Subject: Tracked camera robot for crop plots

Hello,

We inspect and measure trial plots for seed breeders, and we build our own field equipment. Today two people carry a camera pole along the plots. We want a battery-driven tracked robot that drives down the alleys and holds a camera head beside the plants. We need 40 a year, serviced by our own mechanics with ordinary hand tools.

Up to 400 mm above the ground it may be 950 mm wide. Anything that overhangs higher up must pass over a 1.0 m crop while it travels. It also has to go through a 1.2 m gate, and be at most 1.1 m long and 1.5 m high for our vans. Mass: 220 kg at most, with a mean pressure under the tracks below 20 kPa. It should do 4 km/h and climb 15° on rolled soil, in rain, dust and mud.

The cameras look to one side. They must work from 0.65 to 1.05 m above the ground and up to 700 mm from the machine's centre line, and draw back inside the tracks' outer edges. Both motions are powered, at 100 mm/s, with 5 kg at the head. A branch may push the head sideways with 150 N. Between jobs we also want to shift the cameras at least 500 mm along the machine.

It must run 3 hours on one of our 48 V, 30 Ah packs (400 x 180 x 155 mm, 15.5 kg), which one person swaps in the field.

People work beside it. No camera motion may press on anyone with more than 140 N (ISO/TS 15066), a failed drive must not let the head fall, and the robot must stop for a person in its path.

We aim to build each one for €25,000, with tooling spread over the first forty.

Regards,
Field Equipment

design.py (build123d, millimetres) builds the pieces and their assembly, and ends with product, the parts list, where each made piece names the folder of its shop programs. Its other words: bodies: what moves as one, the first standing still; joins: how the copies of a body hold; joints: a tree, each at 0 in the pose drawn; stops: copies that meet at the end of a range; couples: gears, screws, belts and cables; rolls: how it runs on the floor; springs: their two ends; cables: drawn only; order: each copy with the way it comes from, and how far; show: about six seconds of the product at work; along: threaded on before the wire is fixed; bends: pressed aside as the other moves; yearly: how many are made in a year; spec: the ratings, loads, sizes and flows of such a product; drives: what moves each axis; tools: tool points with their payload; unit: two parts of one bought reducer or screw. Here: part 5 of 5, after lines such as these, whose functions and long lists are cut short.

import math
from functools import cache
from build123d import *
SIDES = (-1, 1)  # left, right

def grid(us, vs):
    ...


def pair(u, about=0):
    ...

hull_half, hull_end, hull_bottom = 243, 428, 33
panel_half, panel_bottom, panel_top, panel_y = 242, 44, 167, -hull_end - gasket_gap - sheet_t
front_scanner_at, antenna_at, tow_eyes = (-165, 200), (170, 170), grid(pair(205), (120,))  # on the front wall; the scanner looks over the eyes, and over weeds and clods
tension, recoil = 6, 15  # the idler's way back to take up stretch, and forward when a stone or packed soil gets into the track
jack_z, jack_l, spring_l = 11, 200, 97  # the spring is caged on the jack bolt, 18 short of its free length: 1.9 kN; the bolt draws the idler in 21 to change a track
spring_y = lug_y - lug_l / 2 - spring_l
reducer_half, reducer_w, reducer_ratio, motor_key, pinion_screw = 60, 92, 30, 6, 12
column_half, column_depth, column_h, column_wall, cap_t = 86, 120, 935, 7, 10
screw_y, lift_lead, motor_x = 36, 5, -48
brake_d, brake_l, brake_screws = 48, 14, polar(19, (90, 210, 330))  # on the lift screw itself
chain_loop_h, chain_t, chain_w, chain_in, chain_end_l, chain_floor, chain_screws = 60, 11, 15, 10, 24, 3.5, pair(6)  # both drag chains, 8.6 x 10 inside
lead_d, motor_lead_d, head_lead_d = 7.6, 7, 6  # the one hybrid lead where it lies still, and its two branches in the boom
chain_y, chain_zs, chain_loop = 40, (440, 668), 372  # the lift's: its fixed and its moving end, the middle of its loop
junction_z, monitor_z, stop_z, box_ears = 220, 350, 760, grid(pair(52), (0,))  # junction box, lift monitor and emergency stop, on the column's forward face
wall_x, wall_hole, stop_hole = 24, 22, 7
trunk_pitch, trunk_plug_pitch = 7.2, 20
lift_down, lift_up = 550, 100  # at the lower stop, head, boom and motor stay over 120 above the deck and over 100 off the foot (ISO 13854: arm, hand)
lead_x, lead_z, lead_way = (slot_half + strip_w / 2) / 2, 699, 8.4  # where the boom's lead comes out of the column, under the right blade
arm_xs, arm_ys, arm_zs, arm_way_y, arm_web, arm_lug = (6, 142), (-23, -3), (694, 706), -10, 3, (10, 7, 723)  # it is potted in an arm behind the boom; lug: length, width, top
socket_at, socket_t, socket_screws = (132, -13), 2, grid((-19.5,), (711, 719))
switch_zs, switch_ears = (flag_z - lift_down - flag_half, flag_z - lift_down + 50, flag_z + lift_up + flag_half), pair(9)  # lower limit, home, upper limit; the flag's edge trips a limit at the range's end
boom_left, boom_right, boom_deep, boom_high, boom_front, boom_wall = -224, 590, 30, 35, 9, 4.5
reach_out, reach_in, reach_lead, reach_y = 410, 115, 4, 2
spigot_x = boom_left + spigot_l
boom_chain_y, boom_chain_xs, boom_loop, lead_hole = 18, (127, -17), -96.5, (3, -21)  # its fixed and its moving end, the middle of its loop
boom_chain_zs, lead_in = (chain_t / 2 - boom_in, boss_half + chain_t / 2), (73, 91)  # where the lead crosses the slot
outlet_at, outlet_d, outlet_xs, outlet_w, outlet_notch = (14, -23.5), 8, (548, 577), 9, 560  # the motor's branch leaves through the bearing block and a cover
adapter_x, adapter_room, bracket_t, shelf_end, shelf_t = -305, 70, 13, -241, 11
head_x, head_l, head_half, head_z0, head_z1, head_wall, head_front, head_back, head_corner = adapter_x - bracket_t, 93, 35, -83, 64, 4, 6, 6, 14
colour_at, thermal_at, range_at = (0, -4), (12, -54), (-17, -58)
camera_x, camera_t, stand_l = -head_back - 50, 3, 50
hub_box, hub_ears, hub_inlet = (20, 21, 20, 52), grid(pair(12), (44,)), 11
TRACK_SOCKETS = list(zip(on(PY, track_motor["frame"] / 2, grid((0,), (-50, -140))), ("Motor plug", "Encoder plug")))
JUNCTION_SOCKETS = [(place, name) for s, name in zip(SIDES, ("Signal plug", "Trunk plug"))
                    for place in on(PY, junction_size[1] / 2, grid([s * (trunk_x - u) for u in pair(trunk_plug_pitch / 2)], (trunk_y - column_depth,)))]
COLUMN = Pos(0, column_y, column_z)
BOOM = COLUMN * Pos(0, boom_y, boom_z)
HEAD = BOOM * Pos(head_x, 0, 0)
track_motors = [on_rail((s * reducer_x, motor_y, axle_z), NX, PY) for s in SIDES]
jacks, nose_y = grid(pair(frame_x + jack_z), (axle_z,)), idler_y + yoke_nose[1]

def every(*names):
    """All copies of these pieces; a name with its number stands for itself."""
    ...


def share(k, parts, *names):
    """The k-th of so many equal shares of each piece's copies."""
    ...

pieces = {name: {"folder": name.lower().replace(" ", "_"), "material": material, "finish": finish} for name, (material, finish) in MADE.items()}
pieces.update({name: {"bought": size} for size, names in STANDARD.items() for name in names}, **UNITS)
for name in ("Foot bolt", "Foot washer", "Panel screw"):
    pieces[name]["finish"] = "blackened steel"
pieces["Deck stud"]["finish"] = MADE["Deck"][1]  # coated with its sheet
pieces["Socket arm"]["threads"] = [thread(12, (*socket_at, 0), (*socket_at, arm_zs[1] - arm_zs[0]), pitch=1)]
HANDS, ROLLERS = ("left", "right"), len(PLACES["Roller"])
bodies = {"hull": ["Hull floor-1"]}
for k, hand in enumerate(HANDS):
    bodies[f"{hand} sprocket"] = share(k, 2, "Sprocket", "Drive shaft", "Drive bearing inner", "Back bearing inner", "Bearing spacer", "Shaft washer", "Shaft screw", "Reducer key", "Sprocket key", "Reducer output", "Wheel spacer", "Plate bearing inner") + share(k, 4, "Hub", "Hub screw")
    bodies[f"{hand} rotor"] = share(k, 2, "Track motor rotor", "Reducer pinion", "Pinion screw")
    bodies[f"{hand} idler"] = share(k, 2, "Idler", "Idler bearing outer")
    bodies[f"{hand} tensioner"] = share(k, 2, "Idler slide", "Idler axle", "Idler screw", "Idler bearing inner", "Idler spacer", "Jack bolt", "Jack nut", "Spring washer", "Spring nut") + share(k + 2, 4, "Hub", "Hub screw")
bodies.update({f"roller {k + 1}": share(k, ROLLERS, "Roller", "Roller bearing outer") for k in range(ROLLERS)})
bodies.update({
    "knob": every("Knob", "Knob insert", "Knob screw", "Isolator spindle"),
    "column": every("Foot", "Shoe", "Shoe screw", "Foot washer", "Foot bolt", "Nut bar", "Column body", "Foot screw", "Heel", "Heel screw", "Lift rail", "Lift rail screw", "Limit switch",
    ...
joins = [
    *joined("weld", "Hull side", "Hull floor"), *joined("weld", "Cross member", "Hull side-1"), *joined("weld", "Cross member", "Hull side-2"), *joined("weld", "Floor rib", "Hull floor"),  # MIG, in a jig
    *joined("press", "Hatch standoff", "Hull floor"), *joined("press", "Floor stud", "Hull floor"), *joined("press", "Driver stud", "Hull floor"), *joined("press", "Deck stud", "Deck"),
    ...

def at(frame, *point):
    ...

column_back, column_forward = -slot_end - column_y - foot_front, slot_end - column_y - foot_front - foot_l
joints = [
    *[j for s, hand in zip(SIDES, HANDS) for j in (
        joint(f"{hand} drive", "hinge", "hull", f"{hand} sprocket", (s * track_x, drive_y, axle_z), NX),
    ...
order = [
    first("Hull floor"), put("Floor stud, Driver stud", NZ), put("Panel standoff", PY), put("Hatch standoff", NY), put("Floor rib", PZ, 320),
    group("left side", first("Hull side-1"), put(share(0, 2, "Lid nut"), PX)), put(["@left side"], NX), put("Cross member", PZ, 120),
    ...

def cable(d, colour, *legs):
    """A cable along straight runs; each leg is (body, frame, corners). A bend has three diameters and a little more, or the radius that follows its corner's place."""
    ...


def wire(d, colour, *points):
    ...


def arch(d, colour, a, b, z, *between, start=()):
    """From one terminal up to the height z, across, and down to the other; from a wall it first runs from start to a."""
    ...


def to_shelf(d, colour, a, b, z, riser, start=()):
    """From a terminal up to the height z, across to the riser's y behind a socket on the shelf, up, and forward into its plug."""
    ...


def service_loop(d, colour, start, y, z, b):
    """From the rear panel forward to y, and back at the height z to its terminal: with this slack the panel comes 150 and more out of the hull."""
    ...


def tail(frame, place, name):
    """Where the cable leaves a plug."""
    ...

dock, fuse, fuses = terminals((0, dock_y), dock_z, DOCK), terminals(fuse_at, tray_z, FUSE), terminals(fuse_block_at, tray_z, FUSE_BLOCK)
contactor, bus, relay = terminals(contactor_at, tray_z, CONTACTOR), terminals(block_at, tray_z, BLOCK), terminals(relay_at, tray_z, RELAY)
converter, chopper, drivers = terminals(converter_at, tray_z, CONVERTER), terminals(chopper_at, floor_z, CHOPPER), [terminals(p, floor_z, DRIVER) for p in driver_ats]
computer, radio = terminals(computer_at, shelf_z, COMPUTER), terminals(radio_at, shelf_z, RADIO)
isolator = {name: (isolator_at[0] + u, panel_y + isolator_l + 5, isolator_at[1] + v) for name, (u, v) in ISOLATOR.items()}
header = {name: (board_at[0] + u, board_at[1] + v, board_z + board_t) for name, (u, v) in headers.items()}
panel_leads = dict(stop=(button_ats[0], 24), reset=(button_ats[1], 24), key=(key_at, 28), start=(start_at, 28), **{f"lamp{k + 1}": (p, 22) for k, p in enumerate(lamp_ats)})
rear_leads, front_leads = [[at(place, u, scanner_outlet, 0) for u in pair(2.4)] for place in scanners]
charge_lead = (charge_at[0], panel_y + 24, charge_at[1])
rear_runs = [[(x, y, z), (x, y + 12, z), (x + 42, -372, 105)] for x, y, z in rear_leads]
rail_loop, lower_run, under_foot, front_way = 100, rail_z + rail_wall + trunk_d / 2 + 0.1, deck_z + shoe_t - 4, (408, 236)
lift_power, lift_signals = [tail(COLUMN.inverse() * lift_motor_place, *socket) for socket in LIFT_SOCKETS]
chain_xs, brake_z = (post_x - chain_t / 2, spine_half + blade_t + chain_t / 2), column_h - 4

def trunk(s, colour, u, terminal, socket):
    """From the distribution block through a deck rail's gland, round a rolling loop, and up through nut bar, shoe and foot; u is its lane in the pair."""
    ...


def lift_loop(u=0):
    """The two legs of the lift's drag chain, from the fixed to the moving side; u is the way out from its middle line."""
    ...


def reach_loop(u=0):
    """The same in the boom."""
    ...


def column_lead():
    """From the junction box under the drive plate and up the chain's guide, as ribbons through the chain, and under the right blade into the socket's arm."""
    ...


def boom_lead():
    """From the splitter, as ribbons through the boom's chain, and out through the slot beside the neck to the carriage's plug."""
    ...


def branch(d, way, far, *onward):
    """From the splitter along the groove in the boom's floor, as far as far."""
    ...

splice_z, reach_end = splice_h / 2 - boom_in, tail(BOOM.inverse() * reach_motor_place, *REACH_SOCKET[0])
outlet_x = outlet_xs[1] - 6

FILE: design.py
# Rails: 48 V, 60 A from the battery through dock, fuse and isolator; 48 V switched, 60 A, from the contactor to the distribution block; 24 V, 6 A from the converter, which no stop cuts; 5 and 3.3 V on the board.
# The fuse block, behind the isolator, guards the converter's feed (5 A) and the charging socket (10 A; its diode keeps the socket dead). The brake chopper takes what the motors feed back.
# Track motors (17 A, 34 A peak), their encoders and brakes: the two servo drivers, by a motor cable and a signal cable each.
# Column, right deck rail: 48 V on two single-core chain cables of 4 mm2 (25 A fuse, 23 A peak). Left deck rail: a chain Ethernet cable, and a control cable (24 V on 2 x 0.5 mm2, 2 A fuse;
# CAN and the mushroom button's loops on 6 x 0.14). All four unplug at the junction box.
# From the junction box: lift motor with encoder and brake (5 A, 15 A peak; 2 x 1.5 mm2 and CAN, 10 A fuse), lift monitor (24 V, CAN), mushroom button, and one hybrid lead through both drag chains,
# which unplugs behind the boom (48 V on 2 x 1 mm2, 10 A fuse; 24 V on 2 x 0.34; one screened pair each for CAN and single-pair Ethernet).
# Its sleeve ends in each chain's end brackets and is tied there; between them the same cores are bonded flat, 48 and 24 V into the power ribbon and both pairs into the data ribbon.
# It branches in the boom to the reach motor with encoder and brake (4 A, 8 A peak; 48 V, CAN with its safe stop), and to the head hub (24 V, Ethernet), which feeds cameras and range finder.
# Lift monitor: its inputs are the screw brake's speed sensor, the lift motor's encoder and the three fork sensors; its outputs the screw brake's coil and the lift motor's safe torque off.
# It drops both when screw and motor differ by 2 mm, over 120 mm/s, on running past a limit sensor, at an emergency stop and without power.
# Start, reset and lamps: the controller board. Scans of both scanners: the computer, by Ethernet; it slows and steers before a field is reached.
# Safety relay, emergency stop: stop button and key (through the board), mushroom button and radio stop take the torque off all four drives, close the brakes and drop the contactor, until reset.
# Safety relay, protective stop: it reads speed and direction from both drivers, mutes the trailing scanner, and chooses the leading one's field, as wide as the tracks and as long as the way to stop
# (0.15 m in reverse, which is held to 0.3 m/s). Something in that field only brakes the tracks: the contactor stays in, the robot may back away, and it goes on once the field is clear.
# The radio's hold-to-run button overrides both fields at 0.3 m/s, to drive clear. The computer reads the relay's state and asks for fields by a line of its own.
cables = [
    arch(6, "red", dock["plus"], fuse["line"], 170),
    *[wire(6, "red", a, *bends, (*b[:2], bends[-1][2]), b) for a, bends, b in (  # the isolator's service loops lie below the window's top edge
        (isolator["line"], [(x, -230, isolator["line"][2]) for x in (isolator["line"][0], -186)], fuse["load"]),
        (isolator["load"], [(isolator["load"][0], -350, isolator["load"][2]), (isolator["load"][0], -180, 135), (-78, -180, 135)], contactor["line"]))],
    service_loop(6, "red", [isolator["tap"], (isolator["tap"][0], -361, isolator["tap"][2]), (-73, -322, 103)], -215, 143, fuses["plus"]),
    arch(6, "red", contactor["load"], bus["plus"], 160), arch(6, "black", dock["minus"], bus["minus"], 160),
    arch(8, "black", bus["left"], drivers[0]["supply"], 160), arch(8, "black", bus["right"], drivers[1]["supply"], 165),
    arch(6, "black", bus["chopper"], chopper["supply"], 125), arch(4, "black", bus["fuses"], fuses["minus"], 115),
    arch(4, "red", fuses["converter"], converter["supply"], 195), arch(3, "grey", converter["board"], header["power"], 100),
    arch(3, "grey", converter["relay"], relay["supply"], 170), arch(4, "grey", converter["column"], bus["control"], 205), arch(3, "yellow", relay["coil"], contactor["coil"], 175),
    arch(4, "yellow", header["relay"], relay["board"], 175), arch(4.5, "yellow", bus["stop"], relay["column"], 180),
    arch(5, "yellow", relay["left"], drivers[0]["stop"], 180), arch(5, "yellow", relay["right"], drivers[1]["stop"], 180),
    arch(4, "violet", header["drives"], drivers[1]["can_in"], 135), arch(4, "violet", drivers[1]["can_out"], drivers[0]["can_in"], 135),
    arch(4, "violet", drivers[0]["can_out"], bus["can"], 150), to_shelf(4, "grey", converter["computer"], computer["supply"], 235, 20),
    to_shelf(4, "blue", header["computer"], computer["board"], 200, 20), to_shelf(4, "blue", dock["data"], computer["battery"], 230, 20),
    to_shelf(4, "blue", bus["data"], computer["trunk"], 235, -180),
    wire(4, "blue", computer["safety"], (computer["safety"][0], 262, computer["safety"][2]), (computer["safety"][0], 262, 305), (*relay["computer"][:2], 305), relay["computer"]),
    wire(6, "black", charge_lead, *[(*p, charge_lead[2]) for p in ((charge_lead[0], -258), (62, -258), (62, -368), (0, -368), fuses["charge"][:2])], fuses["charge"]),
    service_loop(4.5, "yellow", rear_runs[1], -225, 190, relay["rear"]),
    to_shelf(4.5, "blue", (rear_runs[0][-1][0], -290, 190), computer["rear"], 222, -20, start=[*rear_runs[0], *[(rear_runs[0][-1][0], -200, z) for z in (105, 190)]]),
    wire(4.5, "yellow", front_leads[1], *[(*p, front_scanner_at[1]) for p in ((front_leads[1][0], 400), (-185, 300), (-185, -180), relay["front"][:2])], relay["front"]),
    wire(4, "blue", computer["radio"], radio["computer"]),
    wire(4, "yellow", radio["stop"], (radio["stop"][0], 262, radio["stop"][2]), (radio["stop"][0], 262, 300), (*relay["radio"][:2], 300), relay["radio"]),
    wire(3, "black", radio["antenna"], (radio["antenna"][0], 265, radio["antenna"][2]), (68, 265, radio["antenna"][2]), (68, front_way[0], radio["antenna"][2]), (68, *front_way), (130, *front_way),
         (130, front_way[0], 205), (antenna_at[0], 390, 205), (antenna_at[0], 390, antenna_at[1]), (antenna_at[0], hull_end - 16, antenna_at[1])),
    wire(4.5, "blue", front_leads[0], (front_leads[0][0], front_way[0], front_leads[0][2]), (front_leads[0][0], *front_way), (-68, *front_way), (-68, front_way[0], computer["front"][2]),
         (-68, 300, computer["front"][2]), (computer["front"][0], 270, computer["front"][2]), computer["front"]),
    *[service_loop(2.5, "grey", [(x, panel_y + length, z), (x, -398, z), (x, -372, max(z, 98))], -288, max(z, 98) + 18, header[name]) for name, ((x, z), length) in panel_leads.items()],
    *[wire(d, colour, end, (end[0], 20, end[2]), (*driver[name][:2], end[2]), driver[name]) for motor, driver in zip(track_motors, drivers)
      for (d, colour, name), end in zip(((8, "orange", "motor"), (4, "green", "encoder")), [tail(motor, *socket) for socket in TRACK_SOCKETS])],
    *[trunk(s, colour, u, bus[name], socket) for (s, u), (name, colour), socket in
      zip(grid(SIDES, pair(trunk_pitch / 2)), dict(network="blue", signals="grey", back="black", trunk="red").items(), JUNCTION_SOCKETS)],
    cable(7.5, "orange", ("column", COLUMN, [(-25, column_depth, junction_z), (-25, 96.5, junction_z), (-25, 96.5, 170), (-25, 108, 120), (-25, 108, 57), (-25, 61, 57), (-25, 61, 180), (-28, 61, 205),
                                             (-28, 61, 250), (*lift_power[:2], 250), lift_power])),
    cable(5, "green", ("column", COLUMN, [(19.5, column_depth, monitor_z + 4), (19.5, 98, monitor_z + 4), (19.5, 98, 12), (52, 78, 12), (52, 7, 12), (-80.8, 5.2, 12), (-80.8, 5.2, 235),
                                          (*lift_signals[:2], 235), lift_signals])),
    cable(5, "violet", ("column", COLUMN, [(20, column_depth, junction_z + 5), (20, 104, junction_z + 5), (20, 104, monitor_z - 5), (20, column_depth, monitor_z - 5)])),
    cable(4, "yellow", ("column", COLUMN, [(28, column_depth, junction_z + 5), (28, 104, junction_z + 5), (wall_x, 104, stop_z), (wall_x, column_depth, stop_z)])),
    *[cable(3, "grey", ("column", COLUMN, [(x, column_depth, monitor_z + u), (x, 109, monitor_z + u), (x, 109, z), (-13, 109, z)])) for z, x, u in zip(switch_zs, (-27, -23, -27), (-4, -6, 4))],
    cable(4.5, "grey", ("column", COLUMN, [(-20, column_depth, monitor_z + 2), (-20, 104, monitor_z + 2), (-20, 104, brake_z), (-39, 60, brake_z), (-39, screw_y, brake_z), (-brake_d / 2, screw_y, brake_z)])),
    *column_lead(), *boom_lead(),
    cable(5.5, "black", ("carriage", COLUMN, [(lead_x, arm_way_y, lead_z), (socket_at[0] - 5.2, arm_way_y, lead_z + 1)])),  # its cores in the arm, as far as the socket
    branch(motor_lead_d, 1, 420, (445, lead_hole[0], -26.8), (485, outlet_at[0], -26.8), (515, *outlet_at), (outlet_x, *outlet_at), (outlet_x, *reach_end[1:]), reach_end),
    branch(head_lead_d, -1, spigot_x + 55, (spigot_x + 8, *lead_hole), (boom_left - 20, *lead_hole), (adapter_x + 12, 0, 0), (head_x - head_back - hub_inlet, 0, 0)),
    # the two drag chains round the ribbons
    cable(8, "black", ("column", COLUMN, [(chain_xs[0], chain_y, chain_zs[0] - chain_end_l / 2)]), *lift_loop(), ("carriage", COLUMN, [(chain_xs[1], chain_y, chain_zs[1] - chain_end_l / 2)])),
    cable(8, "black", ("boom", BOOM, [(boom_chain_xs[0] - chain_end_l / 2, boom_chain_y, boom_chain_zs[0])]), *reach_loop(),
          ("carriage", BOOM, [(boom_chain_xs[1] - chain_end_l / 2, boom_chain_y, boom_chain_zs[1])])),
    *[cable(3, "blue", ("boom", HEAD, [(camera_x + 14, y, z), (camera_x + 14, y, top), (-head_back - hub_box[0], y, top)])) for y, z, top in ((0, 10.5, 34), (18.5, -42, 30), (-18.5, -51.5, 30))],
]

product = {
    "name": "Tracked field phenotyping robot",
    "yearly": 40,
    "pieces": pieces,
    "bodies": bodies,
    "joins": joins,
    "joints": joints,
    "stops": [
        {"joint": "column", "at": column_back, "between": ["Shoe-1", "Deck-1"]}, {"joint": "column", "at": column_forward, "between": ["Shoe-1", "Deck-1"]},
        *[stop for k, hand in enumerate(HANDS) for stop in ({"joint": f"{hand} recoil", "at": 0, "between": share(k, 2, "Jack bolt", "Tension lug")},
                                                            {"joint": f"{hand} recoil", "at": recoil, "between": share(k, 2, "Idler spacer", "Outer plate")})],
        {"joint": "lift", "at": -lift_down, "between": ["Carriage plate-1", "Lift buffer-1"]}, {"joint": "lift", "at": lift_up, "between": ["Carriage plate-1", "Lift buffer-2"]},
        {"joint": "reach", "at": -reach_in, "between": ["Slide-1", "Reach buffer-1"]}, {"joint": "reach", "at": reach_out, "between": ["Slide-1", "Reach buffer-3"]},
    ],
    "springs": [{"copy": f"Recoil spring-{k + 1}", "from": ["hull", [x, spring_y + spring_l, z]], "to": [f"{HANDS[k]} tensioner", [x, spring_y, z]]} for k, (x, z) in enumerate(jacks)],
    "bends": [["Column brush-1", "Left blade-1"], ["Column brush-2", "Right blade-1"],
              *[[strip, neck] for strip in every("Boom brush") for neck in every("Slide", "Neck screw")]],  # the slide's neck, with the screws in it, parts the bristles
    "couples": [
        *[c for k, hand in enumerate(HANDS) for c in (
            {"follows": f"{hand} rotor", "drive": f"{hand} drive", "ratio": reducer_ratio, "between": share(k, 2, "Reducer pinion", "Reducer output"), "unit": True},
            {"follows": f"{hand} idler", "drive": f"{hand} drive", "between": share(k, 2, "Idler", "Sprocket"), "belt": f"Track-{k + 1}"})],
        *[{"follows": f"roller {r + 1}", "drive": f"{hand} drive", "between": [f"Roller-{r + 1}", f"Sprocket-{k + 1}"], "belt": f"Track-{k + 1}"}
          for k, hand in enumerate(HANDS) for r in range(k * ROLLERS // 2, (k + 1) * ROLLERS // 2)],
        {"follows": "lift screw", "drive": "lift", "ratio": -360 / lift_lead, "between": ["Lift screw-1", "Lift nut-1"], "unit": True},
        {"follows": "lift rotor", "drive": "lift screw", "between": ["Motor pulley-1", "Screw pulley-1"], "belt": "Lift belt-1"},
        {"follows": "reach screw", "drive": "reach", "ratio": -360 / reach_lead, "between": ["Reach screw-1", "Reach nut-1"], "unit": True},
    ],
    # The wheels run inside the tracks, whose lower runs lie on the ground and roll round with them
    "rolls": {"along": [0, 1, 0], "wheels": [[f"{hand} {axle}", f"{wheel}-{k + 1}"] for k, hand in enumerate(HANDS) for axle, wheel in (("drive", "Sprocket"), ("idler", "Idler"))]},
    "drives": [
        *[{"joint": f"{hand} drive", "by": share(k, 2, "Track motor case", "Track motor rotor"), "rated": 55, "peak": 110, "speed": 600, "brake": True} for k, hand in enumerate(HANDS)],
        {"joint": "lift", "by": ["Lift motor case-1", "Lift motor rotor-1"], "rated": 650, "peak": 1300, "speed": 100, "brake": True},  # its safely limited torque lets it press with 140 N at most, weight included
        {"joint": "reach", "by": ["Reach motor case-1", "Reach motor rotor-1"], "rated": 600, "peak": 1200, "speed": 100, "brake": True},  # its safely limited torque holds it to 140 N (ISO/TS 15066, chest)
    ],
    "tools": [{"on": "Head housing-1", "at": at(HEAD, -head_l, *colour_at), "payload_kg": 5}],
    "cables": cables,
    "order": order,
    "show": [
        {"move": {"roll": 500}, "seconds": 1.5}, {"move": {"reach": 330}, "seconds": 1}, {"move": {"lift": -520}, "seconds": 1.5},
        {"move": {"lift": 0, "reach": 0}, "seconds": 1.5}, {"move": {"roll": 0}, "seconds": 1},
    ],
    "spec": {"grams": 170000, "volts": 48, "run_hours": 3,
             "loads": [{"on": "Head housing-1", "newtons": 150, "way": [0, -1, 0]}]},  # the head meets a branch
}
